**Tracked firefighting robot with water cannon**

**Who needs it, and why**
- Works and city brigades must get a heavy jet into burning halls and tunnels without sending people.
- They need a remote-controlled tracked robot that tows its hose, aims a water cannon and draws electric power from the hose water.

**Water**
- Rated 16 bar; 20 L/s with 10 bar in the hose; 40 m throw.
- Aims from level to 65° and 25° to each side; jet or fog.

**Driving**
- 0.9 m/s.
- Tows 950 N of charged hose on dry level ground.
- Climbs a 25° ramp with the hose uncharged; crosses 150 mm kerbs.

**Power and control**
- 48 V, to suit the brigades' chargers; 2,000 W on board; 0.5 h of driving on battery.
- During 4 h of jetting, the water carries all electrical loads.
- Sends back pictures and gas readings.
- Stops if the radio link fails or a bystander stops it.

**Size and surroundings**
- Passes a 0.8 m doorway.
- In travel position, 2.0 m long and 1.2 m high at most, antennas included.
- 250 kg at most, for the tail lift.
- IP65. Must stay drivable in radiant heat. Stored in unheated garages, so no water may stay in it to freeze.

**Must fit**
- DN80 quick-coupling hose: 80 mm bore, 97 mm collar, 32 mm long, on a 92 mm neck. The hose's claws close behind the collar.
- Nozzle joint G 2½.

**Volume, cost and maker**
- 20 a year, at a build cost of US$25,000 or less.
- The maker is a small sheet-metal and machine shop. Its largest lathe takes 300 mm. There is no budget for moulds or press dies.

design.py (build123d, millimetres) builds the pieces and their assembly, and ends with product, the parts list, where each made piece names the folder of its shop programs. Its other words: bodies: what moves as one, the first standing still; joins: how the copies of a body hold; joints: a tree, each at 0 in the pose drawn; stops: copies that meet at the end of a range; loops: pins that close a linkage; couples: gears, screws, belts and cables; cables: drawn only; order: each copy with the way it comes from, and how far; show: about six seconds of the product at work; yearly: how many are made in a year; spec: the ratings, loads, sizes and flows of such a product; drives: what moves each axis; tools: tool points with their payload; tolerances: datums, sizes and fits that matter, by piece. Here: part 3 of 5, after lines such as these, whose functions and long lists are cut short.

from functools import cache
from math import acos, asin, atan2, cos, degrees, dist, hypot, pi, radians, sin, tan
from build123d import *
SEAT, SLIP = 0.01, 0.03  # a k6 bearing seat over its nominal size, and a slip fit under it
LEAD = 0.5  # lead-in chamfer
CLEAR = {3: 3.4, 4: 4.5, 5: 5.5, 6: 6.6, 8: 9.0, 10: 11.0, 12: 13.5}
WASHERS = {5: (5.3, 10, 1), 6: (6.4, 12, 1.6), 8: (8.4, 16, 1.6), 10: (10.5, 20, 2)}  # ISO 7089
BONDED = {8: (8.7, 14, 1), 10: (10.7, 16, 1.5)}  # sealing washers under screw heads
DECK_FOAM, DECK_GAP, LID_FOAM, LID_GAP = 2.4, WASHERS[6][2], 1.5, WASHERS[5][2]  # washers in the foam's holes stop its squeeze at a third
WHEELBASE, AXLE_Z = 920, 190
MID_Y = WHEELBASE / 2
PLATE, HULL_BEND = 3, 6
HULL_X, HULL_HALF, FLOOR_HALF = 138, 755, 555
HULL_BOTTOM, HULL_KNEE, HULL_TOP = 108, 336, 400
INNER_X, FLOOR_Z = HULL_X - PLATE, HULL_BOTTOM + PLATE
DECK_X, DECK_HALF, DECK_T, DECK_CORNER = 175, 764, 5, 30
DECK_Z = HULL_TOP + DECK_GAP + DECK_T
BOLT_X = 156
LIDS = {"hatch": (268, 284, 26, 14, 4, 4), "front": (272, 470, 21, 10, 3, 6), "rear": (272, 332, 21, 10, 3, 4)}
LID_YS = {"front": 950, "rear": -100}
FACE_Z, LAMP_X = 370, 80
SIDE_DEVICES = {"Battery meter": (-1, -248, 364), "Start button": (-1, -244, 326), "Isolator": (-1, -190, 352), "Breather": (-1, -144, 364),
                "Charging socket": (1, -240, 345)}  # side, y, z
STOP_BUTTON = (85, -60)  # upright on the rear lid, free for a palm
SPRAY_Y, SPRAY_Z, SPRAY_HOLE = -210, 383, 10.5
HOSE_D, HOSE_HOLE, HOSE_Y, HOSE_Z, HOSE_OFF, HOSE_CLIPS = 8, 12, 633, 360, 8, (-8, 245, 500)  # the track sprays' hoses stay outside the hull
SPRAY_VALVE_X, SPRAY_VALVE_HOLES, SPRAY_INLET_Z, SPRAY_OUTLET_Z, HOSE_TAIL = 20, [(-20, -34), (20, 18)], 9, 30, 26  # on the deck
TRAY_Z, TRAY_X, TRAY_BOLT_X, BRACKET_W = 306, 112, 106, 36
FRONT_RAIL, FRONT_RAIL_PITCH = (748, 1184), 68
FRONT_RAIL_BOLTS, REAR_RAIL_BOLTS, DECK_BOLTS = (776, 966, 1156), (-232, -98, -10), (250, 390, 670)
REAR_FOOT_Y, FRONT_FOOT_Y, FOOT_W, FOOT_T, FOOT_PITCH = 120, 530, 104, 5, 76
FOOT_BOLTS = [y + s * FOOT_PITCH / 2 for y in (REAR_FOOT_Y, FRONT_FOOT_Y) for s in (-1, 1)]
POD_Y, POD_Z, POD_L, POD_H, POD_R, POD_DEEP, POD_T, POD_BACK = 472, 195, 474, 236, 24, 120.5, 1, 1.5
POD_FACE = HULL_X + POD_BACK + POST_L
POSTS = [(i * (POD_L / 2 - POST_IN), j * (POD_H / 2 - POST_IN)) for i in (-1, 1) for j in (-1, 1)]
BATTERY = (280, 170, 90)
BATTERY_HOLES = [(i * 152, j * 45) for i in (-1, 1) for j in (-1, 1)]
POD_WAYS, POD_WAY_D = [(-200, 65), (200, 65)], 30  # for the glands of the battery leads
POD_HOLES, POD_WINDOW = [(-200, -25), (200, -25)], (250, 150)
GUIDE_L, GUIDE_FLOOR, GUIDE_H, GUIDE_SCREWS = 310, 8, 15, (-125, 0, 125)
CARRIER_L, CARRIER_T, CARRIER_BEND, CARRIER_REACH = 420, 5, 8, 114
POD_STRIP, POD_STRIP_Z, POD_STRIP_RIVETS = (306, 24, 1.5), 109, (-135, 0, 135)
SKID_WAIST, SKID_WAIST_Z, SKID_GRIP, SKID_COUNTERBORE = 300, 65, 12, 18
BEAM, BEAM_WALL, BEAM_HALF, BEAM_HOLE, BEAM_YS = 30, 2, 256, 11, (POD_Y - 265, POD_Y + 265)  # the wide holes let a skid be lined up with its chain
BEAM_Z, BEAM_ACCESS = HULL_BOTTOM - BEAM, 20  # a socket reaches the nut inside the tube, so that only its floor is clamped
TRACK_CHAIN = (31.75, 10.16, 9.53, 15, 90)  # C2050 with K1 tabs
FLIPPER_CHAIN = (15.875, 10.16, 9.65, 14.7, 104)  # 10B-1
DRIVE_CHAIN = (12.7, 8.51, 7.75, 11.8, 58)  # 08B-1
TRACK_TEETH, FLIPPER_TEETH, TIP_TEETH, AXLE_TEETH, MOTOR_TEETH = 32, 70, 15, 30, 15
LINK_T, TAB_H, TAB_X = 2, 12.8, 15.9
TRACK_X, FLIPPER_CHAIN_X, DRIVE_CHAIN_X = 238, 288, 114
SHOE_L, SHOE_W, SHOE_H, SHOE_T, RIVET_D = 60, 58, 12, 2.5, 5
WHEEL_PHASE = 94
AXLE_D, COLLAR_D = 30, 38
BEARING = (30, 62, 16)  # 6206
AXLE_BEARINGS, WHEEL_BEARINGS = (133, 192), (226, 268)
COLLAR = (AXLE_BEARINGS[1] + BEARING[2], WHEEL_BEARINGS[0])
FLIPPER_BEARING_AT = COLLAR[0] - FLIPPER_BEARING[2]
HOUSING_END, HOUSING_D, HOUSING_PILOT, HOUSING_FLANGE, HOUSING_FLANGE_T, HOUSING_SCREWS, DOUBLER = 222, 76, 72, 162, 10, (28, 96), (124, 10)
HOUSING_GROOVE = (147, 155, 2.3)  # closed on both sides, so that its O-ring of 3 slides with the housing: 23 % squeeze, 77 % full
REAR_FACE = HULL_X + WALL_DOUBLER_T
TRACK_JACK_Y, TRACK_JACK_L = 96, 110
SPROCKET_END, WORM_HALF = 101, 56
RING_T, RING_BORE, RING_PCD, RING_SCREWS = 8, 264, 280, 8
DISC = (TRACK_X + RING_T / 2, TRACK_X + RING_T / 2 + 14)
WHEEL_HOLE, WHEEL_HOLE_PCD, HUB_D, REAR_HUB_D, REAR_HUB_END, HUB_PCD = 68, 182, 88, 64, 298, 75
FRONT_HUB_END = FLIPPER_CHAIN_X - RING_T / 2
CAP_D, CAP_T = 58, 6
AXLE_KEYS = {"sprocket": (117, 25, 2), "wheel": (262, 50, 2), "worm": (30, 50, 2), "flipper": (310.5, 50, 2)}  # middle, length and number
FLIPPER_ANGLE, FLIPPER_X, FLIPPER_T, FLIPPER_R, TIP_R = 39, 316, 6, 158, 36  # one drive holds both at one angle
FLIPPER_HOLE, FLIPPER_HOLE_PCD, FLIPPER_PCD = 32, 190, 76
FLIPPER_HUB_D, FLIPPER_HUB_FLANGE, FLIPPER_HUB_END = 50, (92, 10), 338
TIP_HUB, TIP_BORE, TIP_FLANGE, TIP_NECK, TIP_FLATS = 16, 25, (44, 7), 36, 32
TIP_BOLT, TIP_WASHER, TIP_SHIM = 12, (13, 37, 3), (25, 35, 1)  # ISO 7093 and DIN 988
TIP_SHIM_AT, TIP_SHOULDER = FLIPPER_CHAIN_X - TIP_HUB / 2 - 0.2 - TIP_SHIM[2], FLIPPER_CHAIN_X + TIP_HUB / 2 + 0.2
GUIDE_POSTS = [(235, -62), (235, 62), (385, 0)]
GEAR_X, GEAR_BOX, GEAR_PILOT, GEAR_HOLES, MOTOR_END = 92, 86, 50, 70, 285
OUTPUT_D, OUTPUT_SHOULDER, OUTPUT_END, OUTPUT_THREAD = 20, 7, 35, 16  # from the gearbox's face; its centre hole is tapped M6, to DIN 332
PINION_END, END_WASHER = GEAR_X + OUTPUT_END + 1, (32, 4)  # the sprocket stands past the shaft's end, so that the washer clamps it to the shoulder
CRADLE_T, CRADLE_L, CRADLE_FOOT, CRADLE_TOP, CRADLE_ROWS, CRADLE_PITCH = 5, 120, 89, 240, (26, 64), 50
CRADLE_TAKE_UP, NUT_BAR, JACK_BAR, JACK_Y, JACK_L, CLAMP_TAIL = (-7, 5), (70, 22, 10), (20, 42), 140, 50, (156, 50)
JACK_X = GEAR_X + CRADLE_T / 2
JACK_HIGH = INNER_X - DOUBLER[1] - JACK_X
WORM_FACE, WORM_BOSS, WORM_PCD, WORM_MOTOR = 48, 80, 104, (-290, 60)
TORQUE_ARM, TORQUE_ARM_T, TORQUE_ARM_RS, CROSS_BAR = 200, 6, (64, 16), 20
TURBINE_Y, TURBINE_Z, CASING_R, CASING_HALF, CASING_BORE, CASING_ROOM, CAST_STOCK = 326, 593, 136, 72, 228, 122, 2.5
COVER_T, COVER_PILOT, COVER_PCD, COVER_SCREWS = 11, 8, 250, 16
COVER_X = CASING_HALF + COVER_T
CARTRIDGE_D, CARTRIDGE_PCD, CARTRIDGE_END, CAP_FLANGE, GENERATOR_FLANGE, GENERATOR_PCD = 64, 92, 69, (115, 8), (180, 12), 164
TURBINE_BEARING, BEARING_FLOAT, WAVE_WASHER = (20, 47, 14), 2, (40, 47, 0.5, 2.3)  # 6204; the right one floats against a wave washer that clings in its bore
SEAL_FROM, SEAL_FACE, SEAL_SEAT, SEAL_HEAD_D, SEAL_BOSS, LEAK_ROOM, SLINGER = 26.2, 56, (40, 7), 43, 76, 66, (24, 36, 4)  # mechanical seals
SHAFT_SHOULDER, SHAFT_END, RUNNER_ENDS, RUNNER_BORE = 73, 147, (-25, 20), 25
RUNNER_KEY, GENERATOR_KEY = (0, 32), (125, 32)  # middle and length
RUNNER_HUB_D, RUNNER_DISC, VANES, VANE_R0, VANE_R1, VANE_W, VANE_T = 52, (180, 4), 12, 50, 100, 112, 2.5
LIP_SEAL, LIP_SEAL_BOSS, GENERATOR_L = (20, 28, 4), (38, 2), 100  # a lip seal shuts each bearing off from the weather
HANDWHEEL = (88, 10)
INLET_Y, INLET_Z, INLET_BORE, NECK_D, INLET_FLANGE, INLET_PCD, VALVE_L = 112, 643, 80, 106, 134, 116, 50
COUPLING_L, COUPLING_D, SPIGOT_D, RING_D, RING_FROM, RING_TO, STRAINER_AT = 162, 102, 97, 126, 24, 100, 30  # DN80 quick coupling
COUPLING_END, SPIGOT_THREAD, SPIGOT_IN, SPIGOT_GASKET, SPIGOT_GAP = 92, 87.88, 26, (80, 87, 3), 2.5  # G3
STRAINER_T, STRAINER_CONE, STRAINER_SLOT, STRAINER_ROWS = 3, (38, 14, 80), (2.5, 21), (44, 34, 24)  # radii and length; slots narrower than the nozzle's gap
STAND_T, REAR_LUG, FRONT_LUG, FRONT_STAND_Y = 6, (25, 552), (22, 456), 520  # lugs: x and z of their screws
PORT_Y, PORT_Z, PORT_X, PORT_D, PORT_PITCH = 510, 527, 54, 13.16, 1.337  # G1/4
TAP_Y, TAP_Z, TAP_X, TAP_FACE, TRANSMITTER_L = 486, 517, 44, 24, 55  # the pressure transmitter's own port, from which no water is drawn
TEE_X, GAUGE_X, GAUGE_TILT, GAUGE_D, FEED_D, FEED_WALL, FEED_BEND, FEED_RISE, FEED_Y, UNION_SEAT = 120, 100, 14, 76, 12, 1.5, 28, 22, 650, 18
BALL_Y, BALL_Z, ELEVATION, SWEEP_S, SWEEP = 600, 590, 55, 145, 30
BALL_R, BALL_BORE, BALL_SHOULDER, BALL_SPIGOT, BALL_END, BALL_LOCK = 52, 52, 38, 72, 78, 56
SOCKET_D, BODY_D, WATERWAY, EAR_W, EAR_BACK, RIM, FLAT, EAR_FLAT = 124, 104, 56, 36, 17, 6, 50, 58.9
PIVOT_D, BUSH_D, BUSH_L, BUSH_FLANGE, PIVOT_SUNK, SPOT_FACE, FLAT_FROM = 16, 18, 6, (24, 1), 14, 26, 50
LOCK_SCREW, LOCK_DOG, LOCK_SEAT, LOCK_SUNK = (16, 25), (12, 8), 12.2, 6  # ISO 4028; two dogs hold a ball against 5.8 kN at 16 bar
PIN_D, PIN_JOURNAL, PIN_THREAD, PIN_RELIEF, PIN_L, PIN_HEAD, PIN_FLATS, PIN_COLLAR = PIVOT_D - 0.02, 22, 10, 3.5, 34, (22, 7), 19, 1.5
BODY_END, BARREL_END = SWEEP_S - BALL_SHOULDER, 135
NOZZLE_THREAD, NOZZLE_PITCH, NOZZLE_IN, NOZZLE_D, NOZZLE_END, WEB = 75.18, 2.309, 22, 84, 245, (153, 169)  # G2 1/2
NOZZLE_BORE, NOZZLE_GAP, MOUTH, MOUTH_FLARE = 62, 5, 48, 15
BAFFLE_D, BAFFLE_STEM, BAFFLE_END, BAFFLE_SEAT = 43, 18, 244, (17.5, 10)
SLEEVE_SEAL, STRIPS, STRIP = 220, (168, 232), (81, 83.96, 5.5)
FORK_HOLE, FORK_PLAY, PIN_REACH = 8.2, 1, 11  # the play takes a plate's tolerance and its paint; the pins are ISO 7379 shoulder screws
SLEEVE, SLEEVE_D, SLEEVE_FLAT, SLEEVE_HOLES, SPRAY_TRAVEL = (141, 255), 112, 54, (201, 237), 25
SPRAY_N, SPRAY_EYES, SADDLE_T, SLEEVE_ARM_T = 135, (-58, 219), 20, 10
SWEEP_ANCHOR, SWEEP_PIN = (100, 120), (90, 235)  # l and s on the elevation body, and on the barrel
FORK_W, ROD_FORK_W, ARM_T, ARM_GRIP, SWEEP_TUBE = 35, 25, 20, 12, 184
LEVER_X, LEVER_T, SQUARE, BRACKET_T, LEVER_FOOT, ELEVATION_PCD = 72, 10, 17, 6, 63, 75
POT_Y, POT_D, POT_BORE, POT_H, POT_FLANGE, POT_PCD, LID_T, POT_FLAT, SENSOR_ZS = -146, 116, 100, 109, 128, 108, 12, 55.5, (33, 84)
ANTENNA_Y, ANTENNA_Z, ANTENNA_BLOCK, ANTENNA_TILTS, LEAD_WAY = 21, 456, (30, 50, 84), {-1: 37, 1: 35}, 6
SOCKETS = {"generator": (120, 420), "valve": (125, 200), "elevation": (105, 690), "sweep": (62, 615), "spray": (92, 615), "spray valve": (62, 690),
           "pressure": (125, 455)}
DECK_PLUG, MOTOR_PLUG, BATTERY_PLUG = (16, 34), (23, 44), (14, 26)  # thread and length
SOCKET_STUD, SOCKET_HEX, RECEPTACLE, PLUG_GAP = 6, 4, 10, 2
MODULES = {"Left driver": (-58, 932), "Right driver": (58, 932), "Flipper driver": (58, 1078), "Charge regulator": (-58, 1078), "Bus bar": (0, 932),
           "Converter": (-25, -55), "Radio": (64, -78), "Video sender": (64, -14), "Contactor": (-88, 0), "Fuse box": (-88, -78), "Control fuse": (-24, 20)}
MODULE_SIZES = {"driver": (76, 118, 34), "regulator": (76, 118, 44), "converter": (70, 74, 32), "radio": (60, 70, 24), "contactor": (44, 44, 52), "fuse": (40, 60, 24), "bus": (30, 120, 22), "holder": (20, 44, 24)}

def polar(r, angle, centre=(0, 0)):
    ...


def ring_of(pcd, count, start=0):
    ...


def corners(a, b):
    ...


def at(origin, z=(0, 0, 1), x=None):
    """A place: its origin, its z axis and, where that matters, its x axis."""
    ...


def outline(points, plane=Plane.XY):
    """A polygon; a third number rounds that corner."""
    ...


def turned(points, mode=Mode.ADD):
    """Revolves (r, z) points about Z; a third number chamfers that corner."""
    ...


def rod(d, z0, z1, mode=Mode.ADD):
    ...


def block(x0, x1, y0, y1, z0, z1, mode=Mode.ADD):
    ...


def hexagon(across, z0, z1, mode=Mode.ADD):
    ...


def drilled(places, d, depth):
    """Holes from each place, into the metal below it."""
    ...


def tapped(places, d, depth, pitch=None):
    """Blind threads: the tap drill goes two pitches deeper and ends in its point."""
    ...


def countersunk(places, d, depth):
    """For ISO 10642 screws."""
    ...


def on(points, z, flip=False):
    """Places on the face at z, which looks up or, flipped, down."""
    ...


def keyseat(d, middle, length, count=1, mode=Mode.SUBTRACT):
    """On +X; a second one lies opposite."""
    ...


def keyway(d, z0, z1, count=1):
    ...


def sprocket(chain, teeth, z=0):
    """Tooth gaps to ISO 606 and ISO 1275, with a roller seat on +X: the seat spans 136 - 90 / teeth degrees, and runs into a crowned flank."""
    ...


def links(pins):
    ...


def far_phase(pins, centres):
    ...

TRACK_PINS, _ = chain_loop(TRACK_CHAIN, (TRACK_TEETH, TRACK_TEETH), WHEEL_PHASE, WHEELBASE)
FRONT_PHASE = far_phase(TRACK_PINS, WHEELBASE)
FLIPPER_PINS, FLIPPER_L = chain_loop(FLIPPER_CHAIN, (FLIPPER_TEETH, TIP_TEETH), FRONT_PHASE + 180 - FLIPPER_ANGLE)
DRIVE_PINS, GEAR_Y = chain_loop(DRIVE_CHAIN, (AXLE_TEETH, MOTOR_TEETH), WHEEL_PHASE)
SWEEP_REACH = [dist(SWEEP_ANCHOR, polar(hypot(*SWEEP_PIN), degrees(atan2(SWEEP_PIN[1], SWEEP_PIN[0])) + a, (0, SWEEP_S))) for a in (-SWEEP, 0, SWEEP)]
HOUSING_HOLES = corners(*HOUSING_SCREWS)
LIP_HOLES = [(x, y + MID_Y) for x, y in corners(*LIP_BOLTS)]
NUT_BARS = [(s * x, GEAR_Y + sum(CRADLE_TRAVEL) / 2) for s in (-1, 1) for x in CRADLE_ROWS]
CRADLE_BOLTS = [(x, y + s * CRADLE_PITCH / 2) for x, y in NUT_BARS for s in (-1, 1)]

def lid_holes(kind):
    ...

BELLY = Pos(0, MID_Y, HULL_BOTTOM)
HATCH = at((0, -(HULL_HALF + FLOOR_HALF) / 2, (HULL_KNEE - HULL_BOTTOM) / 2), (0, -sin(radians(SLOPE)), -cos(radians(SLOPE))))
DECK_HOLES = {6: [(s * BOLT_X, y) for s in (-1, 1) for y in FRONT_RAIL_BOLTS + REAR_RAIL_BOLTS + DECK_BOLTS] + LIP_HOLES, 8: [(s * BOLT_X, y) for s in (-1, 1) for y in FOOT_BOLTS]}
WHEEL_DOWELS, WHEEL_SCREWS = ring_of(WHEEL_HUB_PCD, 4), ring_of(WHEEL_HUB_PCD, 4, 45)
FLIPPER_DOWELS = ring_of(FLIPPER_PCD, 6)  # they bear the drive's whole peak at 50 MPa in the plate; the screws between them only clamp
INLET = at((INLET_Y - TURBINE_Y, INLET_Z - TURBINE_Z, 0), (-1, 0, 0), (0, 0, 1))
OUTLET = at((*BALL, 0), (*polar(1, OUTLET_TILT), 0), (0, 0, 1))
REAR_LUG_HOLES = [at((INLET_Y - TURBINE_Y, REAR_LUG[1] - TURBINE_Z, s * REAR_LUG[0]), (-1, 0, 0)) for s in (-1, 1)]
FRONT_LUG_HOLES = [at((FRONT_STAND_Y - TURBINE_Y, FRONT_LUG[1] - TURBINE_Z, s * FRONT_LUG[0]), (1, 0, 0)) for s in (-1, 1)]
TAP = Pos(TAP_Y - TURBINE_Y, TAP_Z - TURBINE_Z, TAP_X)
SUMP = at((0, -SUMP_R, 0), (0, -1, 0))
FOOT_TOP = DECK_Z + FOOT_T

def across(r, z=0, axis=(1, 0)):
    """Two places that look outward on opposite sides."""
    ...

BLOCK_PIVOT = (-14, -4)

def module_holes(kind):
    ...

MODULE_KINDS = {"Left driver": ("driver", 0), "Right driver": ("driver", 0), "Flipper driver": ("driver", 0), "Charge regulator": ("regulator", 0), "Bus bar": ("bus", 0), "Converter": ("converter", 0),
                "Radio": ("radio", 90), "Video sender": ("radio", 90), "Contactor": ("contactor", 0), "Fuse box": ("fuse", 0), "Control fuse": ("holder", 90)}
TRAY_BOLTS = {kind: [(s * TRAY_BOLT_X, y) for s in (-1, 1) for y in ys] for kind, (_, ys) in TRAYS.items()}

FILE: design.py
@cache
def seal_head():
    """The turning half of a mechanical seal: bellows, spring and face ring."""
    bore, r, nose = (RUNNER_BORE - SLIP) / 2, SEAL_HEAD_D / 2, SEAL_SEAT[0] / 2 - 2
    with BuildPart() as part:
        turned([(bore, SEAL_FROM), (r, SEAL_FROM, 1), (r, SEAL_FACE - 5, 1), (nose, SEAL_FACE - 5), (nose, SEAL_FACE), (bore + 1, SEAL_FACE), (bore + 1, SEAL_FROM + 10), (bore, SEAL_FROM + 10)])
    return part.part


@cache
def strainer():
    """A slotted cone on a flange, with its tip toward the hose."""
    (foot, tip, length), (slot, long), wall = STRAINER_CONE, STRAINER_SLOT, 1.5
    with BuildPart() as part:
        turned([(foot - wall, 0), (INLET_BORE / 2 + 2.3, 0), (INLET_BORE / 2 + 2.3, STRAINER_T), (foot, STRAINER_T), (tip, length), (0, length), (0, length - wall), (tip - 1, length - wall), (foot - wall, STRAINER_T)])
        for row, count in enumerate(STRAINER_ROWS):
            z = STRAINER_T + (row + 0.5) * (length - STRAINER_T - wall) / len(STRAINER_ROWS)
            with Locations((0, 0, z)):
                with PolarLocations(foot - (foot - tip) * z / length, count):
                    Box(12, slot, long, mode=Mode.SUBTRACT)
    return part.part


@cache
def grommet():
    """Through deck, gasket and flange, from the deck's top."""
    r, under = HOSE_HOLE / 2, -DECK_T - DECK_GAP - PLATE
    with BuildPart() as part:
        turned([(HOSE_D / 2, under - 2), (r - 0.5, under - 2), (r + 0.7, under), (r, under), (r, 0), (r + 2.5, 0), (r + 2.5, 2, 1), (HOSE_D / 2, 2)])
    return part.part


@cache
def hose_clip():
    with BuildPart() as part:
        block(-12, 12, -9, 9, 0, 1.2)
        block(-5, 5, -2, 2, 0, HOSE_OFF)
        with along_x(0, 0, HOSE_OFF):
            rod(HOSE_D + 3, -5, 5)
            rod(HOSE_D + 0.2, -5, 5, Mode.SUBTRACT)
    return part.part


@cache
def gland():
    with BuildPart() as part:
        turned([(4.5, -8), (8, -8), (8, 0), (7.6, 0), (7.6, 5.5), (10.6, 5.5), (10.6, 19), (7.6, 25), (4.5, 25)])
        hexagon(19, 0, 3.5)
        rod(9, -8, 25, Mode.SUBTRACT)
    return part.part


def roller_chain(chain, pins, t, tabs=False):
    pitch, roller, inner, high, _ = chain
    with BuildPart() as part:
        for first, z in ((1, inner / 2), (0, inner / 2 + t)):
            with BuildSketch(Plane.XY.offset(z), Plane.XY.offset(-z - t)):
                with Locations(*links(pins)[first::2]):
                    SlotCenterToCenter(pitch, high if first else 0.9 * high)
            extrude(amount=t)
        with Locations(*pins):
            Cylinder(roller / 2, inner)
        if tabs:
            with BuildPart(mode=Mode.PRIVATE) as tab:
                edge = inner / 2 + t
                extrude(outline([(-5, edge), (-5, edge + t), (t - TAB_H, edge + t), (t - TAB_H, 25), (-TAB_H, 25), (-TAB_H, edge)], Plane.YZ), 12, both=True)
                drilled([at((0, -TAB_H, TAB_X), (0, -1, 0))], RIVET_D + 0.2, t)
            with Locations(*[p * Rot(0, turn, 0) for p in links(pins)[::2] for turn in (0, 180)]):
                add(tab.part)
    return part.part


@cache
def track_chain():
    return roller_chain(TRACK_CHAIN, TRACK_PINS, LINK_T, True)


@cache
def flipper_chain():
    return roller_chain(FLIPPER_CHAIN, FLIPPER_PINS, LINK_T)


@cache
def drive_chain():
    return roller_chain(DRIVE_CHAIN, DRIVE_PINS, 1.5)


@cache
def axle_sprocket():
    with BuildPart() as part:
        extrude(sprocket(DRIVE_CHAIN, AXLE_TEETH, DRIVE_CHAIN_X - 3.6), 7.2)
        rod(48, SPROCKET_END, AXLE_BEARINGS[0] - 5)
        rod(39, SPROCKET_END, AXLE_BEARINGS[0])
        rod(AXLE_D, SPROCKET_END, AXLE_BEARINGS[0], Mode.SUBTRACT)
        keyway(AXLE_D, SPROCKET_END, AXLE_BEARINGS[0], AXLE_KEYS["sprocket"][2])
    return part.part


@cache
def motor_sprocket():
    with BuildPart() as part:
        extrude(sprocket(DRIVE_CHAIN, MOTOR_TEETH, DRIVE_CHAIN_X - 3.6), 7.2)
        rod(42, GEAR_X + OUTPUT_SHOULDER, PINION_END)
        rod(OUTPUT_D, GEAR_X, PINION_END, Mode.SUBTRACT)
        keyway(OUTPUT_D, GEAR_X, PINION_END)
    return part.part


@cache
def end_washer():
    d, t = END_WASHER
    with BuildPart() as part:
        rod(d, 0, t)
        countersunk([(0, 0, t)], 6, t)
    return part.part


@cache
def tip_sprocket():
    with BuildPart() as part:
        extrude(sprocket(FLIPPER_CHAIN, TIP_TEETH, -RING_T / 2), RING_T)
        rod(40, -TIP_HUB / 2, TIP_HUB / 2)
        rod(TIP_BORE + 0.04, -TIP_HUB / 2, TIP_HUB / 2, Mode.SUBTRACT)
    return part.part


# ---------------------------------------------------------------- Bought drives

def along_x(x, y=0, z=0):
    return Locations(at((x, y, z), (1, 0, 0)))


@cache
def track_gearmotor():
    """Z along the output, X along the motor: gearbox, motor, brake."""
    h = GEAR_BOX / 2
    with BuildPart() as part:
        with BuildSketch():
            RectangleRounded(GEAR_BOX, GEAR_BOX, 3)
        extrude(amount=-GEAR_BOX)
        rod(GEAR_PILOT, 0, 3)
        with along_x(0, 0, -h):
            rod(80, h, MOTOR_END)
            rod(MOTOR_PLUG[0], MOTOR_END, MOTOR_END + RECEPTACLE)
        with BuildSketch(Plane.YZ.offset(110)):
            with Locations((0, -h)):
                RectangleRounded(GEAR_BOX, GEAR_BOX, 12)
        extrude(amount=130)
        rod(25.1, -40, 3, Mode.SUBTRACT)
        tapped(on(corners(GEAR_HOLES, GEAR_HOLES), 0), 6, 13)
    return part.part


@cache
def track_output():
    """Its sprocket slides on by hand over the key, so that no press bears on the gearbox."""
    slip = (OUTPUT_D - SLIP) / 2
    with BuildPart() as part:
        rod(25, -39.9, OUTPUT_SHOULDER)
        turned([(0, OUTPUT_SHOULDER), (slip, OUTPUT_SHOULDER), (slip, OUTPUT_END, 1), (0, OUTPUT_END)])
        keyseat(OUTPUT_D, (OUTPUT_SHOULDER + OUTPUT_END) / 2, 22, mode=Mode.ADD)
        tapped([(0, 0, OUTPUT_END)], 6, OUTPUT_THREAD)
    return part.part


@cache
def flipper_gearmotor():
    """Z along its hollow output; the first worm stage and the motor point to the rear."""
    end, high = WORM_MOTOR
    with BuildPart() as part:
        extrude(outline([(-70, -70, 4), (70, -70, 4), (70, 102, 16), (-70, 102, 16)], Plane.XY.offset(-WORM_FACE)), 2 * WORM_FACE)
        rod(WORM_BOSS, 1 - WORM_HALF, WORM_HALF - 1)
        with along_x(0, high):
            rod(70, -150, -60)
            rod(80, end, -150)
            rod(MOTOR_PLUG[0], end - RECEPTACLE, end)
        block(-135, -80, 15, 98, -38, 38)
        rod(45.1, -WORM_HALF, WORM_HALF, Mode.SUBTRACT)
        rod(60.1, -15.05, 15.05, Mode.SUBTRACT)
        tapped(on(ring_of(WORM_PCD, 6, 30), WORM_FACE), 8, 16)
    return part.part


@cache
def flipper_output():
    with BuildPart() as part:
        rod(45, -WORM_HALF, WORM_HALF)
        rod(60, -15, 15)
        rod(AXLE_D, -WORM_HALF, WORM_HALF, Mode.SUBTRACT)
        keyway(AXLE_D, -WORM_HALF, WORM_HALF, AXLE_KEYS["worm"][2])
    return part.part


@cache
def elevation_gearmotor():
    with BuildPart() as part:
        extrude(outline([(-40, -60, 8), (40, -60, 8), (40, 40, 14), (-40, 40, 14)]), 62)
        rod(40, -3, 0)
        with along_x(0, -28, 32):
            rod(56, 30, 160)
        rod(25.1, -3, 40, Mode.SUBTRACT)
        tapped(on(ring_of(ELEVATION_PCD, 4, 45), 0, True), 6, 12)
    return part.part

@cache
def elevation_output():
    end, side = LEVER_X - COVER_X - BRACKET_T, SQUARE / 2 - 0.02
    with BuildPart() as part:
        rod(25, end + LEVER_T + 0.2, 39.9)
        block(-side, side, -side, side, end, 0)
    return part.part


@cache
def generator():
    with BuildPart() as part:
        turned([(20.05, 0), (GENERATOR_FLANGE[0] / 2, 0), (GENERATOR_FLANGE[0] / 2, 6), (70, 6), (70, GENERATOR_L, 6), (0, GENERATOR_L), (0, GENERATOR_L - 14.95), (45.05, GENERATOR_L - 14.95),
                (45.05, 29.95), (20.05, 29.95)])
        drilled(on(ring_of(GENERATOR_PCD, 4, 45), 6), CLEAR[6], 6)
    return part.part


@cache
def generator_rotor():
    with BuildPart() as part:
        rod(40, 2, 30)
        rod(90, 30, GENERATOR_L - 15)
        rod(20, 2, 60, Mode.SUBTRACT)
        keyway(20, 2, 60)
    return part.part


@cache
def valve_body():
    """A DN80 valve between two flanges, against which its liner seals; its actuator stands to the right."""
    mid = VALVE_L / 2
    with BuildPart() as part:
        turned([(INLET_BORE / 2, 0), (INLET_FLANGE / 2, 0, 1), (INLET_FLANGE / 2, VALVE_L, 1), (INLET_BORE / 2, VALVE_L)])
        with along_x(0, 0, mid):
            rod(36, 60, 90)
        with BuildSketch(Plane.YZ.offset(90)):
            with Locations((0, mid)):
                RectangleRounded(72, 72, 12)
        extrude(amount=70)
        with along_x(0, 0, mid):
            rod(14.06, -54.1, 100.1, Mode.SUBTRACT)
        drilled(on(ring_of(INLET_PCD, 6, 30), VALVE_L), CLEAR[6], VALVE_L)
    return part.part


@cache
def valve_disc():
    with BuildPart() as part:
        Sphere(INLET_BORE / 2 - 0.03)
        block(-50, 50, -4, 4, -50, 50, Mode.INTERSECT)
        with along_x(0):
            rod(14, -54, 100)
    return part.part


def gear_case(y0, y1, width):
    with BuildSketch(Plane.XY.offset(14)) as sketch:
        with Locations((0, (y0 + y1) / 2)):
            RectangleRounded(width, y1 - y0, 0.35 * width)
    extrude(sketch.sketch, 30)


@cache
def fork(outer, lug, way):
    """A clevis about the origin, with its pin along X and its root toward way times Z."""
    gap = lug + FORK_PLAY
    with BuildPart() as part:
        extrude(outline([(-10, -10 * way, 9), (10, -10 * way, 9), (10, 20 * way), (-10, 20 * way)], Plane.YZ), outer / 2, both=True)
        block(-gap / 2, gap / 2, -10, 10, -10 * way, 13 * way, Mode.SUBTRACT)
        with along_x(0):
            rod(FORK_HOLE, -outer, outer, Mode.SUBTRACT)
    return part.part


@cache
def sweep_actuator():
    """Z runs from its rear fork along the rod."""
    clevis = fork(FORK_W, ARM_T, 1)
    with BuildPart() as part:
        with Locations(Rot(0, 0, 90)):
            add(clevis)
        gear_case(-72, 16, 38)
        rod(28, 44, SWEEP_TUBE)
        with Locations((0, -48)):
            rod(42, 44, 136)
        rod(22, 50, 60 + SWEEP_REACH[2] - SWEEP_REACH[0], Mode.SUBTRACT)
        rod(16.1, 50, SWEEP_TUBE, Mode.SUBTRACT)
    return part.part


@cache
def sweep_rod():
    clevis, end = fork(FORK_W, ARM_T, -1), 50 - SWEEP_REACH[0]
    with BuildPart() as part:
        with Locations(Rot(0, 0, 90)):
            add(clevis)
        rod(16, end, -19)
        rod(21.9, end, end + 10)
    return part.part


@cache
def spray_actuator():
    clevis = fork(FORK_W, SADDLE_T, 1)
    with BuildPart() as part:
        add(clevis)
        gear_case(-20, 66, 48)
        turned([(0, 44), (20, 44), (20, 188, 2), (18, 188), (18, 214), (16, 214), (16, 240, 2), (0, 240)])
        with Locations((0, 42)):
            rod(46, 44, 122)
        rod(26, 130, 140 + SPRAY_TRAVEL, Mode.SUBTRACT)
        rod(18.1, 130, 240, Mode.SUBTRACT)
    return part.part


@cache
def spray_rod():
    clevis, end = fork(ROD_FORK_W, SLEEVE_ARM_T, -1), 130 - SPRAY_EYES[1] + SPRAY_EYES[0]
    with BuildPart() as part:
        add(clevis)
        rod(18, end, -19)
        rod(25.9, end, end + 10)
    return part.part


# ---------------------------------------------------------------- Bought electrics and fittings

DEVICE_BACK = 40


@cache
def device(kind):
    """A panel device on an M22 barrel; its terminals are at the far end."""
    heads = {"lamp": [(18, 0), (18, 5, 1), (14, 5), (10, 8), (0, 9.5)], "camera": [(23, 0), (23, 5, 1.5), (17, 5), (17, 3), (0, 3)], "button": [(15, 0), (15, 8, 2), (10, 8), (10, 11, 1), (0, 11)],
             "isolator": [(22, 0), (22, 12, 2), (15, 12), (15, 24, 2), (0, 24)], "socket": [(16, 0), (16, 6), (19, 6), (19, 20, 3), (0, 20)], "stop": [(15, 0), (15, 12), (9, 12), (9, 18), (20, 18), (20, 26), (14, 31), (0, 32)],
             "meter": [(12, 0), (12, 1), (0, 1)], "breather": [(14, 0), (14, 5), (11, 5), (11, 8), (14, 8), (14, 20, 3), (0, 20)]}
    with BuildPart() as part:
        turned([(0, -DEVICE_BACK), (10, -DEVICE_BACK), (10, -14), (11, -14), (11, 0), *heads[kind]])
        if kind == "meter":
            with BuildSketch():
                RectangleRounded(60, 38, 3)
            extrude(amount=8)
            block(-24, 24, -13, 13, 7, 8, Mode.SUBTRACT)
        if kind == "isolator":
            block(-4, 4, -15, 15, 20, 36)
    return part.part


@cache
def gas_sensor():
    with BuildPart() as part:
        turned([(0, -20), (8, -20), (8, -10), (10, -10), (10, 0), (16, 0), (16, 6), (19, 6), (19, 22, 3), (12, 22), (12, 20.5), (0, 20.5)])
        hexagon(32, 0, 6)
    return part.part


@cache
def antenna(stem, length, coil=0):
    """stem: the bare sleeve under its spring cone; coil: where a loading coil begins, whose turns are rings."""
    with BuildPart() as part:
        turned([(0, -8), (8, -8), (8, 0), (13, 0), (13, stem), (15, stem), (15, stem + 8), (8, stem + 34), (6.5, stem + 34), (4, stem + 125), (1.8, stem + 130), (1.8, length - 16), (3.5, length - 16), (3.5, length, 1.5), (0, length)])
        for k in range(4 if coil else 0):
            rod(11, coil + 8 * k, coil + 8 * k + 3)
    return part.part


@cache
def antenna_plug():
    with BuildPart() as part:
        turned([(0, -8), (8, -8), (8, 0), (15, 0), (15, 26, 2), (12, 26), (10, 46), (5, 62), (0, 62)])
    return part.part


@cache
def spray_nozzle():
    """Z out from the hull, X forward. Its stud is solid: the water comes in by the hose tail, outside the wall."""
    with BuildPart() as part:
        rod(10, -12, 0)
        rod(14, 0, 46)
        with along_x(0, 0, HOSE_OFF):
            rod(HOSE_D + 2, 0, HOSE_TAIL)
        with Locations((0, 0, 48)):
            Sphere(11)
        with along_x(0, 0, 48):
            rod(16, 0, 70)
            with Locations((0, 0, 75)):
                Cylinder(15, 18)
            rod(12, 84, 102)
            rod(3, 60, 102, Mode.SUBTRACT)
    return part.part


@cache
def gauge_tee():
    """Z out from the casing's G1/4 port, X forward."""
    tube, gauge = TEE_X - PORT_X, GAUGE_X - PORT_X
    branches = [at((0, 0, z), (*polar(1, angle), 0), (0, 0, 1)) for z, angle in ((tube, -FEED_RISE), (gauge, GAUGE_TILT))]
    with BuildPart() as part:
        rod(PORT_D, -11, 0)
        hexagon(19, 0, 12)
        rod(17, 12, tube + 11)
        for branch, length in zip(branches, (32, 22)):
            with Locations(branch):
                rod(16, 0, length)
                with Locations((0, 0, length - 6)):
                    Cylinder(10, 12)
        rod(7, -11, tube + 3, Mode.SUBTRACT)
        for branch, d, seat in zip(branches, (FEED_D, PORT_D), (16, 11)):
            with Locations(branch):
                rod(6, 0, seat, Mode.SUBTRACT)
                rod(d, seat, 40, Mode.SUBTRACT)
    return part.part


@cache
def gauge():
    """Z runs along its stem; the dial looks along X."""
    with BuildPart() as part:
        rod(PORT_D, 12, 22)
        block(-7, 7, -7, 7, 24, 46)
        rod(11, 22, 24)
        with along_x(0, 0, 80):
            rod(GAUGE_D, -12, 12)
            rod(GAUGE_D - 8, 9, 12, Mode.SUBTRACT)
            rod(8, 9, 11)
            block(-1.2, 1.2, 0, 28, 9, 10.5)
    return part.part


@cache
def pressure_transmitter():
    """Z out from its G1/4 port; its lead leaves at the end."""
    with BuildPart() as part:
        turned([(0, -11), (PORT_D / 2, -11), (PORT_D / 2, 0), (9.4, 0), (9.4, TRANSMITTER_L - 12, 1), (5, TRANSMITTER_L - 12), (4, TRANSMITTER_L), (0, TRANSMITTER_L)])
        hexagon(19, 0, 14)
        rod(3, -11, -3, Mode.SUBTRACT)
    return part.part


@cache
def deck_union():
    """An elbow on a solid stud: no water goes under the deck."""
    with BuildPart() as part:
        rod(16, -7, 0)
        hexagon(19, 0, UNION_SEAT - 2)
        rod(15, UNION_SEAT - 2, UNION_SEAT + 2)
        hexagon(19, UNION_SEAT + 2, UNION_SEAT + 16)
        with along_x(0, 0, SPRAY_INLET_Z):
            rod(12, 0, HOSE_TAIL)
        rod(FEED_D, UNION_SEAT, UNION_SEAT + 16, Mode.SUBTRACT)
        rod(8, SPRAY_INLET_Z - 4, UNION_SEAT, Mode.SUBTRACT)
    return part.part


@cache
def spray_valve():
    """A block with the inlet at its left, an outlet at each side, and the coil in front."""
    with BuildPart() as part:
        block(-20, 20, -28, 12, 0, 40)
        for x, y in SPRAY_VALVE_HOLES:
            block(x - 6, x + 6, y - 6, y + 6, 0, 3)
            block(0, x, 0, y, 0, 3)
        with along_x(0, HOSE_Y - FEED_Y, SPRAY_OUTLET_Z):
            rod(HOSE_D + 2, -HOSE_TAIL, HOSE_TAIL)
        with along_x(0, 0, SPRAY_INLET_Z):
            rod(12, -HOSE_TAIL, 0)
        with Locations(at((-6, 12, 22), (0, 1, 0))):
            rod(28, 0, 36)
        drilled(on(SPRAY_VALVE_HOLES, 3), CLEAR[4], 3)
    return part.part


@cache
def drain_valve():
    """A spring holds it open; the water's pressure shuts it, as drawn."""
    with BuildPart() as part:
        rod(PORT_D, -11, 0)
        hexagon(19, 0, 10)
        rod(15, 10, 24)
        rod(7, -11, 6, Mode.SUBTRACT)
        rod(7, 12, 24, Mode.SUBTRACT)
    return part.part


@cache
def deck_socket():
    with BuildPart() as part:
        rod(16, -SOCKET_STUD, 0)
        hexagon(19, 0, SOCKET_HEX)
        rod(DECK_PLUG[0], SOCKET_HEX, SOCKET_HEX + RECEPTACLE)
    return part.part


@cache
def cable_plug(d, length):
    """A keyed plug; its nut screws onto the receptacle."""
    r, deep = d / 2, RECEPTACLE - PLUG_GAP + 1
    with BuildPart() as part:
        turned([(r, 0), (r + 3, 0, LEAD), (r + 3, 14, LEAD), (r + 1, 14), (r + 1, length - 6), (5, length), (0, length), (0, deep), (r, deep)])
    return part.part


@cache
def battery():
    length, high, deep = BATTERY
    with BuildPart() as part:
        with BuildSketch():
            RectangleRounded(length, high, 8)
        extrude(amount=deep)
        block(-length / 2 - 24, length / 2 + 24, -70, 70, 0, 3)
        with along_x(0, POD_WAYS[0][1], deep / 2):
            rod(BATTERY_PLUG[0], -length / 2 - RECEPTACLE, length / 2 + RECEPTACLE)
        drilled(on(BATTERY_HOLES, 3), CLEAR[6], 3)
    return part.part


@cache
def module(kind):
    """A cased unit on two ears, with its terminals on top."""
    w, l, h = MODULE_SIZES[kind]
    with BuildPart() as part:
        block(-w / 2, w / 2, -l / 2, l / 2, 0, h - 8)
        block(-8, 8, -l / 2 - 11, l / 2 + 11, 0, 2)
        block(-w / 2 + 3, w / 2 - 3, -l / 2 + 2, -l / 2 + 14, h - 8, h)
        block(-w / 2 + 3, w / 2 - 3, l / 2 - 14, l / 2 - 2, h - 8, h)
        if kind in ("driver", "regulator", "converter"):
            with GridLocations(8, 1, int(w / 8), 1):
                block(-1, 1, -l / 2 + 18, l / 2 - 18, h - 8, h - 2)
        drilled(on(module_holes(kind), 2), CLEAR[4], 2)
    return part.part


# ---------------------------------------------------------------- Places

SIDES = (-1, 1)
UP, DOWN = (0, 0, 1), (0, 0, -1)


def outward(side, x, y, z):
    """On a side wall: Z looks out, Y up."""
    return at((side * x, y, z), (side, 0, 0), (0, side, 0))


def axle(side, y, angle, x=0):
    """On an axle: Z looks out, X stands at angle above the forward way."""
    return at((side * x, y, AXLE_Z), (side, 0, 0), (0, *polar(1, angle)))


def lengthwise(x, y, z, angle=0):
    """Z to the right, X at angle above the forward way."""
    return at((x, y, z), (1, 0, 0), (0, *polar(1, angle)))


def up(z):
    return Pos(0, 0, z)


def each(frames, places):
    return [f * p for f in frames for p in places]


def keys(kind):
    middle, _, count = AXLE_KEYS[kind]
    return [up(middle) * Rot(0, 0, 180 * k) for k in range(count)]


OVER = Rot(180, 0, 0)
REAR = [axle(s, 0, WHEEL_PHASE) for s in SIDES]
FRONT = [axle(s, WHEELBASE, FRONT_PHASE) for s in SIDES]
ARMS = [axle(s, WHEELBASE, FLIPPER_ANGLE) for s in SIDES]
HOUSINGS = [axle(s, y, 0) for y in (0, WHEELBASE) for s in SIDES]
FLANGES = each(HOUSINGS[:2], [up(REAR_FACE)]) + each(HOUSINGS[2:], [up(HULL_X)])
TIPS = each(ARMS, [Pos(FLIPPER_L, 0)])
MOTOR_PHASE, TIP_PHASE = far_phase(DRIVE_PINS, GEAR_Y), far_phase(FLIPPER_PINS, FLIPPER_L) + FLIPPER_ANGLE
TIP_Y, TIP_Z = polar(FLIPPER_L, FLIPPER_ANGLE, (WHEELBASE, AXLE_Z))
TRACKS = [lengthwise(s * TRACK_X, 0, AXLE_Z) for s in SIDES]
SHOES = each(TRACKS, [p * Pos(0, -TAB_H) * Rot(90, 0, 0) for p in links(TRACK_PINS)[::2]])
GEARS = [axle(s, GEAR_Y, 0, GEAR_X) for s in SIDES]
PODS = [outward(s, HULL_X, POD_Y, POD_Z) for s in SIDES]
POD_LID = POD_FACE - HULL_X
GUIDES = [at((s * TRACK_X, POD_Y, POD_Z + POD_H / 2), UP, (0, 1, 0)) for s in SIDES]
SKID_SCREWS = [(s * TRACK_X, POD_Y + y) for s in SIDES for y in GUIDE_SCREWS]
SKID_BOLTS = [(s * TRACK_X, y) for s in SIDES for y in BEAM_YS]
PACKS = each(PODS, [up(POD_BACK + CARRIER_T)])
STRIP_PLACES = each(PODS, [Pos(0, POD_STRIP_Z, POD_LID + PLATE)])
WORM = lengthwise(0, WHEELBASE, AXLE_Z)
TORQUE_Y = WHEELBASE - TORQUE_ARM
TURBINE = lengthwise(0, TURBINE_Y, TURBINE_Z)
CHEEKS = [TURBINE * OVER, TURBINE]
COUPLING = TURBINE * INLET * up(VALVE_L)
TEE = at((-PORT_X, PORT_Y, PORT_Z), (-1, 0, 0), (0, 1, 0))
BARREL_WAY, BARREL_UP = (0, *polar(1, ELEVATION)), (0, *polar(1, ELEVATION + 90))
BODY = at((0, BALL_Y, BALL_Z), BARREL_WAY, (-1, 0, 0))
BARREL = BODY * up(SWEEP_S)
BALLS = [TURBINE * OUTLET, BARREL * Rot(0, 0, 90)]
SWEEP_LEAN = degrees(atan2(SWEEP_PIN[0] - SWEEP_ANCHOR[0], SWEEP_S + SWEEP_PIN[1] - SWEEP_ANCHOR[1]))
SWEEPER = BODY * Pos(SWEEP_ANCHOR[0], 0, SWEEP_ANCHOR[1]) * Rot(0, SWEEP_LEAN, 0)
SPRAY_PINS = [BARREL * Pos(0, SPRAY_N, s) for s in SPRAY_EYES]
ELEVATOR = lengthwise(COVER_X + BRACKET_T, BALL_Y, BALL_Z)
LID_PLACES = {"hatch": BELLY * HATCH, **{kind: Pos(0, y, DECK_Z) for kind, y in LID_YS.items()}}
POT = at((0, POT_Y, DECK_Z + LID_GAP + PLATE), UP, (0, -1, 0))
BLOCKS = [lengthwise(s * (DECK_X + ANTENNA_BLOCK[0] / 2) - ANTENNA_BLOCK[0] / 2, ANTENNA_Y, ANTENNA_Z, ANTENNA_TILTS[s]) * Pos(-BLOCK_PIVOT[0], -BLOCK_PIVOT[1]) for s in SIDES]
WHIP = at((0, ANTENNA_BLOCK[2] / 2, ANTENNA_BLOCK[0] / 2), (0, 1, 0))
TRAY_TOP, TRAY_SCREWS = TRAY_Z + PLATE, TRAY_BOLTS["front"] + TRAY_BOLTS["rear"]
MODULE_PLACES = {name: Pos(*MODULES[name], TRAY_TOP) * Rot(0, 0, turn) for name, (_, turn) in MODULE_KINDS.items()}
ENDS = {x: [at((x, MID_Y + s * HULL_HALF, FACE_Z), (0, s, 0)) for s in SIDES] for x in (-LAMP_X, 0, LAMP_X)}
PANEL = {"Lamp": ENDS[-LAMP_X] + ENDS[LAMP_X], "Camera": ENDS[0], **{name: [outward(s, HULL_X, y, z)] for name, (s, y, z) in SIDE_DEVICES.items()}}
STOP = Pos(*STOP_BUTTON, DECK_Z + LID_GAP + PLATE)
SPRAY_VALVE = Pos(SPRAY_VALVE_X, FEED_Y, DECK_Z)
GENERATOR_SOCKET, *DRIVE_SOCKETS = on(SOCKETS.values(), DECK_Z)
SPRAYS = [at((s * HULL_X, SPRAY_Y, SPRAY_Z), (s, 0, 0), (0, 1, 0)) for s in SIDES]


def deck_row(ys, z, way=UP):
    return [at((s * BOLT_X, y, z), way) for s in SIDES for y in ys]


def lid_row(z, kinds=LIDS, flip=False):
    return [LID_PLACES[kind] * p for kind in kinds for p in on(lid_holes(kind), z, flip)]


def module_row(z, flip=False):
    return [place * p for name, place in MODULE_PLACES.items() for p in on(module_holes(MODULE_KINDS[name][0]), z, flip)]


def in_barrel(t):
    """A plate of thickness t in the barrel's upright middle plane."""
    return BARREL * at((t / 2, 0, 0), (-1, 0, 0), (0, 0, 1))


AT = {
    # Hull
    "Hull belly": [BELLY], "Hull side left": [outward(-1, INNER_X, MID_Y, 0)], "Hull side right": [outward(1, INNER_X, MID_Y, 0)],
    "Wall doubler": [lengthwise(x, 0, AXLE_Z) for x in (-REAR_FACE, HULL_X)], "Skid beam": [Pos(0, y, BEAM_Z + BEAM / 2) for y in BEAM_YS],
    "Axle doubler": [outward(s, INNER_X - DOUBLER[1], WHEELBASE, AXLE_Z) for s in SIDES], "Clamp ring": each(HOUSINGS[:2], [up(INNER_X - DOUBLER[1])]),
    "Jack bar": [at((s * (INNER_X - DOUBLER[1]), JACK_Y, AXLE_Z), (-s, 0, 0)) for s in SIDES], "Track jack post": [outward(s, REAR_FACE, TRACK_JACK_Y, AXLE_Z) for s in SIDES],
    "Cross bar": [Pos(0, TORQUE_Y, AXLE_Z - JACK_HIGH - CROSS_BAR / 2)], "Torque post": [Pos(WORM_FACE - JACK_BAR[0] / 2, TORQUE_Y, AXLE_Z - JACK_HIGH)],
    "Tray bracket": [Pos(x, y, TRAY_Z - PLATE) * Rot(0, 0, 180 * (x < 0)) for x, y in TRAY_SCREWS],
    "Clinch nut": deck_row(FRONT_RAIL_BOLTS + REAR_RAIL_BOLTS + DECK_BOLTS, HULL_TOP - PLATE, DOWN) + each(PODS, on(BATTERY_HOLES + POD_HOLES, -PLATE, True)), "Lip nut": on(LIP_HOLES, HULL_TOP - PLATE, True),
    "Hatch nut": lid_row(-PLATE, ["hatch"], True), "Bracket nut": on(TRAY_SCREWS, TRAY_Z - PLATE, True),
    "Hatch gasket": [LID_PLACES["hatch"]], "Hatch cover": [LID_PLACES["hatch"] * up(LID_GAP)], "Name plate": [LID_PLACES["hatch"] * Pos(0, 34, LID_GAP + PLATE)],
    "Front lid gasket": [LID_PLACES["front"]], "Front lid": [LID_PLACES["front"] * up(LID_GAP)], "Rear lid gasket": [LID_PLACES["rear"]], "Rear lid": [LID_PLACES["rear"] * up(LID_GAP)],
    "Hatch washer": lid_row(0), "Hatch screw": lid_row(LID_GAP + PLATE),
    "Deck gasket": [up(HULL_TOP)], "Deck washer": on(DECK_HOLES[6], HULL_TOP), "Foot washer": on(DECK_HOLES[8], HULL_TOP),
    "Deck": [up(DECK_Z - DECK_T)], "Deck screw": deck_row(DECK_BOLTS, DECK_Z) + on(LIP_HOLES, DECK_Z),
    "Front rail": [at((s * DECK_X, sum(FRONT_RAIL) / 2, DECK_Z), UP, (0, -s, 0)) for s in SIDES],
    "Rear rail left": [at((-DECK_X, 0, DECK_Z), UP, (0, 1, 0))], "Rear rail right": [at((DECK_X, 0, DECK_Z), UP, (0, -1, 0))],
    "Rail screw": deck_row(FRONT_RAIL_BOLTS + REAR_RAIL_BOLTS, DECK_Z + PLATE),
    # Pods
    "Pod back": PODS, "Pod half": each(PODS, [at((0, -s * POD_H / 2, POD_BACK + POD_DEEP / 2), (0, s, 0), (0, 0, 1)) for s in SIDES]), "Pod post": each(PODS, on(POSTS, POD_BACK)),
    "Skid carrier": each(PODS, [up(POD_BACK)]), "Skid": [at((s * TRACK_X, MID_Y, 0), UP, (0, 1, 0)) for s in SIDES],
    "Skid screw": on(SKID_SCREWS, SKID_WAIST_Z, True), "Skid nut": on(SKID_SCREWS, POD_Z - POD_H / 2 + POD_T + CARRIER_T),
    "Skid washer": on(SKID_BOLTS, BEAM_Z - SKID_GRIP, True) + on(SKID_BOLTS, BEAM_Z + BEAM_WALL), "Skid bolt": on(SKID_BOLTS, BEAM_Z - SKID_GRIP - WASHERS[8][2], True),
    "Beam nut": on(SKID_BOLTS, BEAM_Z + BEAM_WALL + WASHERS[8][2]),
    "Pod strip": STRIP_PLACES, "Strip rivet": each(STRIP_PLACES, on([(x, 0) for x in POD_STRIP_RIVETS], POD_STRIP[2])),
    "Battery plug": each(PACKS, [at((s * (BATTERY[0] / 2 + PLUG_GAP), POD_WAYS[0][1], BATTERY[2] / 2), (s, 0, 0)) for s in SIDES]),
    "Battery": PACKS, "Battery screw": each(PACKS, on(BATTERY_HOLES, 3)), "Pod mount screw": each(PODS, on(POD_HOLES, POD_BACK)),
    "Pod gland": each(PODS, on(POD_WAYS, 0)), "Gland nut": each(PODS, on(POD_WAYS, -PLATE, True)),
    "Pod cover": each(PODS, [up(POD_LID)]), "Pod screw": each(PODS, on(POSTS, POD_LID + PLATE)),
    "Chain guide": GUIDES, "Guide screw": each(GUIDES, on([(x, 0) for x in GUIDE_SCREWS], GUIDE_FLOOR)), "Guide nut": each(GUIDES, on([(x, 0) for x in GUIDE_SCREWS], -POD_T, True)),
    # Axles
    "Bearing housing": HOUSINGS[:2], "Flipper housing": HOUSINGS[2:], "Housing O-ring": each(FLANGES, [up(HOUSING_GROOVE[2] / 2)]),
    "Housing washer": each(FLANGES, on(HOUSING_HOLES, HOUSING_FLANGE_T)), "Housing screw": each(FLANGES, on(HOUSING_HOLES, HOUSING_FLANGE_T + BONDED[10][2])),
    "Axle bearing outer": each(HOUSINGS[:2], [up(z) for z in AXLE_BEARINGS]), "Axle bearing inner": each(HOUSINGS[:2], [up(z) for z in AXLE_BEARINGS]),
    "Axle outer spacer": each(HOUSINGS[:2], [up(AXLE_BEARINGS[0] + BEARING[2])]), "Axle inner spacer": each(HOUSINGS[:2], [up(AXLE_BEARINGS[0] + BEARING[2])]),
    "Flipper bearing outer": each(ARMS, [up(FLIPPER_BEARING_AT)]), "Flipper bearing inner": each(ARMS, [up(FLIPPER_BEARING_AT)]),
    "Track jack bolt": [at((s * (REAR_FACE + JACK_HIGH), HOUSING_D / 2 + TRACK_JACK_L, AXLE_Z), (0, 1, 0)) for s in SIDES],
    "Track jack nut": [at((s * (REAR_FACE + JACK_HIGH), TRACK_JACK_Y + JACK_BAR[0] / 2, AXLE_Z), (0, 1, 0)) for s in SIDES],
    "Housing circlip": each(HOUSINGS, [up(COLLAR[0])]), "Axle seal": each(HOUSINGS, [up(HOUSING_END - 8)]),
    "Rear axle": REAR, "Flipper shaft": ARMS, "Shaft circlip": each(ARMS, [up(FLIPPER_BEARING_AT - 1.5)]),
    "Short key": each(REAR, keys("sprocket")), "Long key": each(REAR, keys("wheel")) + each(ARMS, keys("worm")), "Flipper key": each(ARMS, keys("flipper")),
    "Axle sprocket": REAR, "Sprocket cap": each(REAR, [up(SPROCKET_END) * OVER]), "Sprocket bolt": each(REAR, [up(SPROCKET_END - CAP_T) * OVER]),
    "Hub cap": each(REAR, [up(REAR_HUB_END)]) + each(ARMS, [up(FLIPPER_HUB_END)]),
    "Hub bolt": each(REAR, [up(REAR_HUB_END + CAP_T)]) + each(ARMS, [up(FLIPPER_HUB_END + CAP_T)]),
    # Wheels and tracks
    "Wheel hub": REAR, "Wheel screw": each(REAR, on(WHEEL_SCREWS, COLLAR[1], True)), "Wheel dowel": each(REAR, on(WHEEL_DOWELS, COLLAR[1])),
    "Rear wheel": REAR, "Front wheel": FRONT, "Sprocket ring": each(REAR + FRONT, [up(DISC[0] - RING_T)]),
    "Ring screw": each(REAR + FRONT, on(ring_of(RING_PCD, RING_SCREWS), DISC[0] - RING_T, True)),
    "Wheel bearing outer": each(FRONT, [up(z) for z in WHEEL_BEARINGS]), "Wheel bearing inner": each(FRONT, [up(z) for z in WHEEL_BEARINGS]),
    "Wheel outer spacer": each(FRONT, [up(WHEEL_BEARINGS[0] + BEARING[2])]), "Wheel inner spacer": each(FRONT, [up(WHEEL_BEARINGS[0] + BEARING[2])]),
    "Track chain": TRACKS, "Track shoe": SHOES, "Track pad": each(SHOES, [up(SHOE_T)]), "Shoe rivet": each(SHOES, on([(0, -TAB_X), (0, TAB_X)], SHOE_T)),
    # Drives
    "Drive cradle": [at((s * (GEAR_X + CRADLE_T), GEAR_Y, FLOOR_Z), UP, (0, -s, 0)) for s in SIDES], "Nut bar": [at((x, y, FLOOR_Z + CRADLE_T), UP, (0, 1, 0)) for x, y in NUT_BARS],
    "Floor washer": on(CRADLE_BOLTS, HULL_BOTTOM, True), "Cradle screw": on(CRADLE_BOLTS, HULL_BOTTOM - BONDED[8][2], True),
    "Jack bolt": [at((s * JACK_X, GEAR_Y - CRADLE_L / 2 - JACK_L, AXLE_Z), (0, -1, 0)) for s in SIDES], "Jack nut": [at((s * JACK_X, JACK_Y - JACK_BAR[0] / 2, AXLE_Z), (0, -1, 0)) for s in SIDES],
    "Track gearmotor": GEARS, "Track gearmotor output": [axle(s, GEAR_Y, MOTOR_PHASE, GEAR_X) for s in SIDES], "Motor sprocket": [axle(s, GEAR_Y, MOTOR_PHASE) for s in SIDES],
    "End washer": [axle(s, GEAR_Y, MOTOR_PHASE, PINION_END) for s in SIDES], "End screw": [axle(s, GEAR_Y, MOTOR_PHASE, PINION_END + END_WASHER[1]) for s in SIDES],
    "Gearmotor screw": each(GEARS, on(corners(GEAR_HOLES, GEAR_HOLES), CRADLE_T)), "Drive chain": [lengthwise(s * DRIVE_CHAIN_X, 0, AXLE_Z) for s in SIDES],
    "Flipper gearmotor": [WORM], "Flipper gearmotor output": [lengthwise(0, WHEELBASE, AXLE_Z, FLIPPER_ANGLE)],
    "Torque arm": [lengthwise(WORM_FACE, WHEELBASE, AXLE_Z, 180)], "Worm box screw": each([WORM], on(ring_of(WORM_PCD, 6, 30), WORM_FACE + TORQUE_ARM_T)),
    "Torque washer": [lengthwise(WORM_FACE + TORQUE_ARM_T, TORQUE_Y, AXLE_Z)], "Torque bolt": [lengthwise(WORM_FACE + TORQUE_ARM_T + WASHERS[10][2], TORQUE_Y, AXLE_Z)],
    "Motor plug": each(GEARS, [at((MOTOR_END + PLUG_GAP, 0, -GEAR_BOX / 2), (1, 0, 0))]) + [WORM * at((WORM_MOTOR[0] - PLUG_GAP, WORM_MOTOR[1], 0), (-1, 0, 0))],
    # Flippers
    "Flipper sprocket": each(FRONT, [up(FRONT_HUB_END)]), "Flipper sprocket screw": each(FRONT, on(ring_of(HUB_PCD, 6, 30), FRONT_HUB_END + RING_T)),
    "Flipper hub": ARMS, "Flipper plate": each(ARMS, [up(FLIPPER_X)]), "Flipper screw": each(ARMS, on(ring_of(FLIPPER_PCD, 6, 30), FLIPPER_X + FLIPPER_T)),
    "Flipper guide": each(ARMS, [up(FRONT_HUB_END)]), "Guide spacer": each(ARMS, on(GUIDE_POSTS, FRONT_HUB_END + RING_T)), "Spacer screw": each(ARMS, on(GUIDE_POSTS, FLIPPER_X + FLIPPER_T)),
    "Flipper dowel": each(ARMS, on(FLIPPER_DOWELS, FLIPPER_X - FLIPPER_HUB_FLANGE[1])),
    "Tip axle": TIPS, "Tip sprocket": [at((s * FLIPPER_CHAIN_X, TIP_Y, TIP_Z), (s, 0, 0), (0, *polar(1, TIP_PHASE))) for s in SIDES],
    "Tip shim": each(TIPS, [up(TIP_SHIM_AT)]), "Tip circlip": each(TIPS, [up(TIP_SHIM_AT - 1.2)]),
    "Tip washer": each(TIPS, [up(FLIPPER_X + FLIPPER_T)]), "Tip bolt": each(TIPS, [up(FLIPPER_X + FLIPPER_T + TIP_WASHER[2])]),
    "Flipper chain": [lengthwise(s * FLIPPER_CHAIN_X, WHEELBASE, AXLE_Z, FLIPPER_ANGLE) for s in SIDES],

    # Turbine
    "Stand foot": [Pos(0, y, DECK_Z) for y in (REAR_FOOT_Y, FRONT_FOOT_Y)], "Rear stand": [at((0, INLET_Y, FOOT_TOP), (0, -1, 0))], "Front stand": [at((0, FRONT_STAND_Y + STAND_T, FOOT_TOP), (0, -1, 0))],
    "Gusset": [at((STAND_T / 2, INLET_Y - STAND_T, FOOT_TOP), (-1, 0, 0), (0, -1, 0))], "Foot bolt": deck_row(FOOT_BOLTS, FOOT_TOP), "Foot nut": deck_row(FOOT_BOLTS, HULL_TOP - PLATE, DOWN),
    "Casing": [TURBINE], "Stand screw": [TURBINE * p * up(STAND_T) for p in REAR_LUG_HOLES + FRONT_LUG_HOLES],
    "Casing cover": CHEEKS, "Cover O-ring": each(CHEEKS, [up(CASING_HALF - COVER_PILOT + 4.25)]),
    "Cover screw": each(CHEEKS[:1], on(ring_of(COVER_PCD, COVER_SCREWS), COVER_X)) + each(CHEEKS[1:], on(ring_of(COVER_PCD, COVER_SCREWS)[2:-1], COVER_X)),
    "Bearing cap": CHEEKS[:1], "Generator flange": CHEEKS[1:], "Wave washer": [TURBINE * up(SHAFT_SHOULDER + TURBINE_BEARING[2] + WAVE_WASHER[3] / 2)], "Drain valve": [TURBINE * SUMP],
    "Cap screw": [c * p for c, (_, t) in zip(CHEEKS, (CAP_FLANGE, GENERATOR_FLANGE)) for p in on(ring_of(CARTRIDGE_PCD, 4, 45), COVER_X + t)],
    "Turbine bearing outer": each(CHEEKS, [up(SHAFT_SHOULDER)]), "Turbine bearing inner": each(CHEEKS, [up(SHAFT_SHOULDER)]),
    "Cap seal": [c * up(SHAFT_SHOULDER + TURBINE_BEARING[2] + play + 1) for c, play in zip(CHEEKS, (0, BEARING_FLOAT))], "Pressure transmitter": [TURBINE * TAP],
    "Turbine seal": each(CHEEKS, [up(SEAL_FACE)]), "Turbine seal head": CHEEKS, "Slinger": each(CHEEKS, [up(LEAK_ROOM + 1.5)]),
    "Turbine shaft": [TURBINE], "Runner key": [TURBINE * up(RUNNER_KEY[0])], "Generator key": [TURBINE * up(GENERATOR_KEY[0])], "Runner circlip": [TURBINE * up(-SEAL_FROM)],
    "Runner hub": [TURBINE], "Runner disc": [TURBINE * up(-RUNNER_DISC[1] / 2)], "Runner vane": [TURBINE * Rot(0, 0, k * 360 / VANES) * Rot(90, 0, 0) * up(-VANE_T / 2) for k in range(VANES)],
    "Hand wheel": CHEEKS[:1], "Hand wheel screw": [CHEEKS[0] * at((18, 0, SHAFT_END - HANDWHEEL[1] - 8), (1, 0, 0))],
    "Generator": [TURBINE * up(COVER_X + GENERATOR_FLANGE[1])], "Generator rotor": [TURBINE * up(COVER_X + GENERATOR_FLANGE[1])],
    "Generator screw": each([TURBINE], on(ring_of(GENERATOR_PCD, 4, 45), COVER_X + GENERATOR_FLANGE[1] + 6)),
    "Inlet valve": [TURBINE * INLET], "Inlet valve disc": [TURBINE * INLET * up(VALVE_L / 2)], "Inlet coupling": [COUPLING], "Coupling screw": each([COUPLING], on(ring_of(INLET_PCD, 6, 30), 12)),
    "Strainer": [COUPLING * up(STRAINER_AT)], "Strainer circlip": [COUPLING * up(STRAINER_AT - 3)], "Guard ring": [COUPLING * Rot(0, 0, -30)],
    "Hose spigot": [COUPLING], "Spigot gasket": [COUPLING * up(COUPLING_END - SPIGOT_IN - SPIGOT_GAP)],
    "Gauge tee": [TEE], "Gauge": [TEE * at((0, 0, GAUGE_X - PORT_X), (*polar(1, GAUGE_TILT), 0), (0, 0, 1))], "Feed tube": [lengthwise(-TEE_X, 0, 0)], "Deck union": [Pos(-TEE_X, FEED_Y, DECK_Z)],
    # Monitor
    "Ball": BALLS, "Ball O-ring": each(BALLS, [up(6.45 - BALL_END)]), "Ball lock screw": each(BALLS, across(BALL_SPIGOT / 2 - LOCK_SUNK + LOCK_SCREW[1], -BALL_LOCK)),
    "Pivot pin": each(BALLS, across(BALL_R - PIVOT_SUNK + PIN_JOURNAL)), "Pivot bush": each([BODY, BALLS[1]], across(EAR_FLAT - BUSH_L)), "Socket O-ring": each([BODY, BARREL], [up(14)]),
    "Elevation body": [BODY], "Barrel": [BARREL], "Nozzle gasket": [BARREL * up(BARREL_END - NOZZLE_IN - NOZZLE_GAP)], "Nozzle body": [BARREL], "Baffle": [BARREL],
    "Baffle screw": [BARREL * up(BAFFLE_END - BAFFLE_SEAT[1])], "Sleeve O-ring": [BARREL * up(SLEEVE_SEAL + 2.45)], "Sleeve strip": [BARREL * up(z + 0.1) for z in STRIPS], "Spray sleeve": [BARREL],
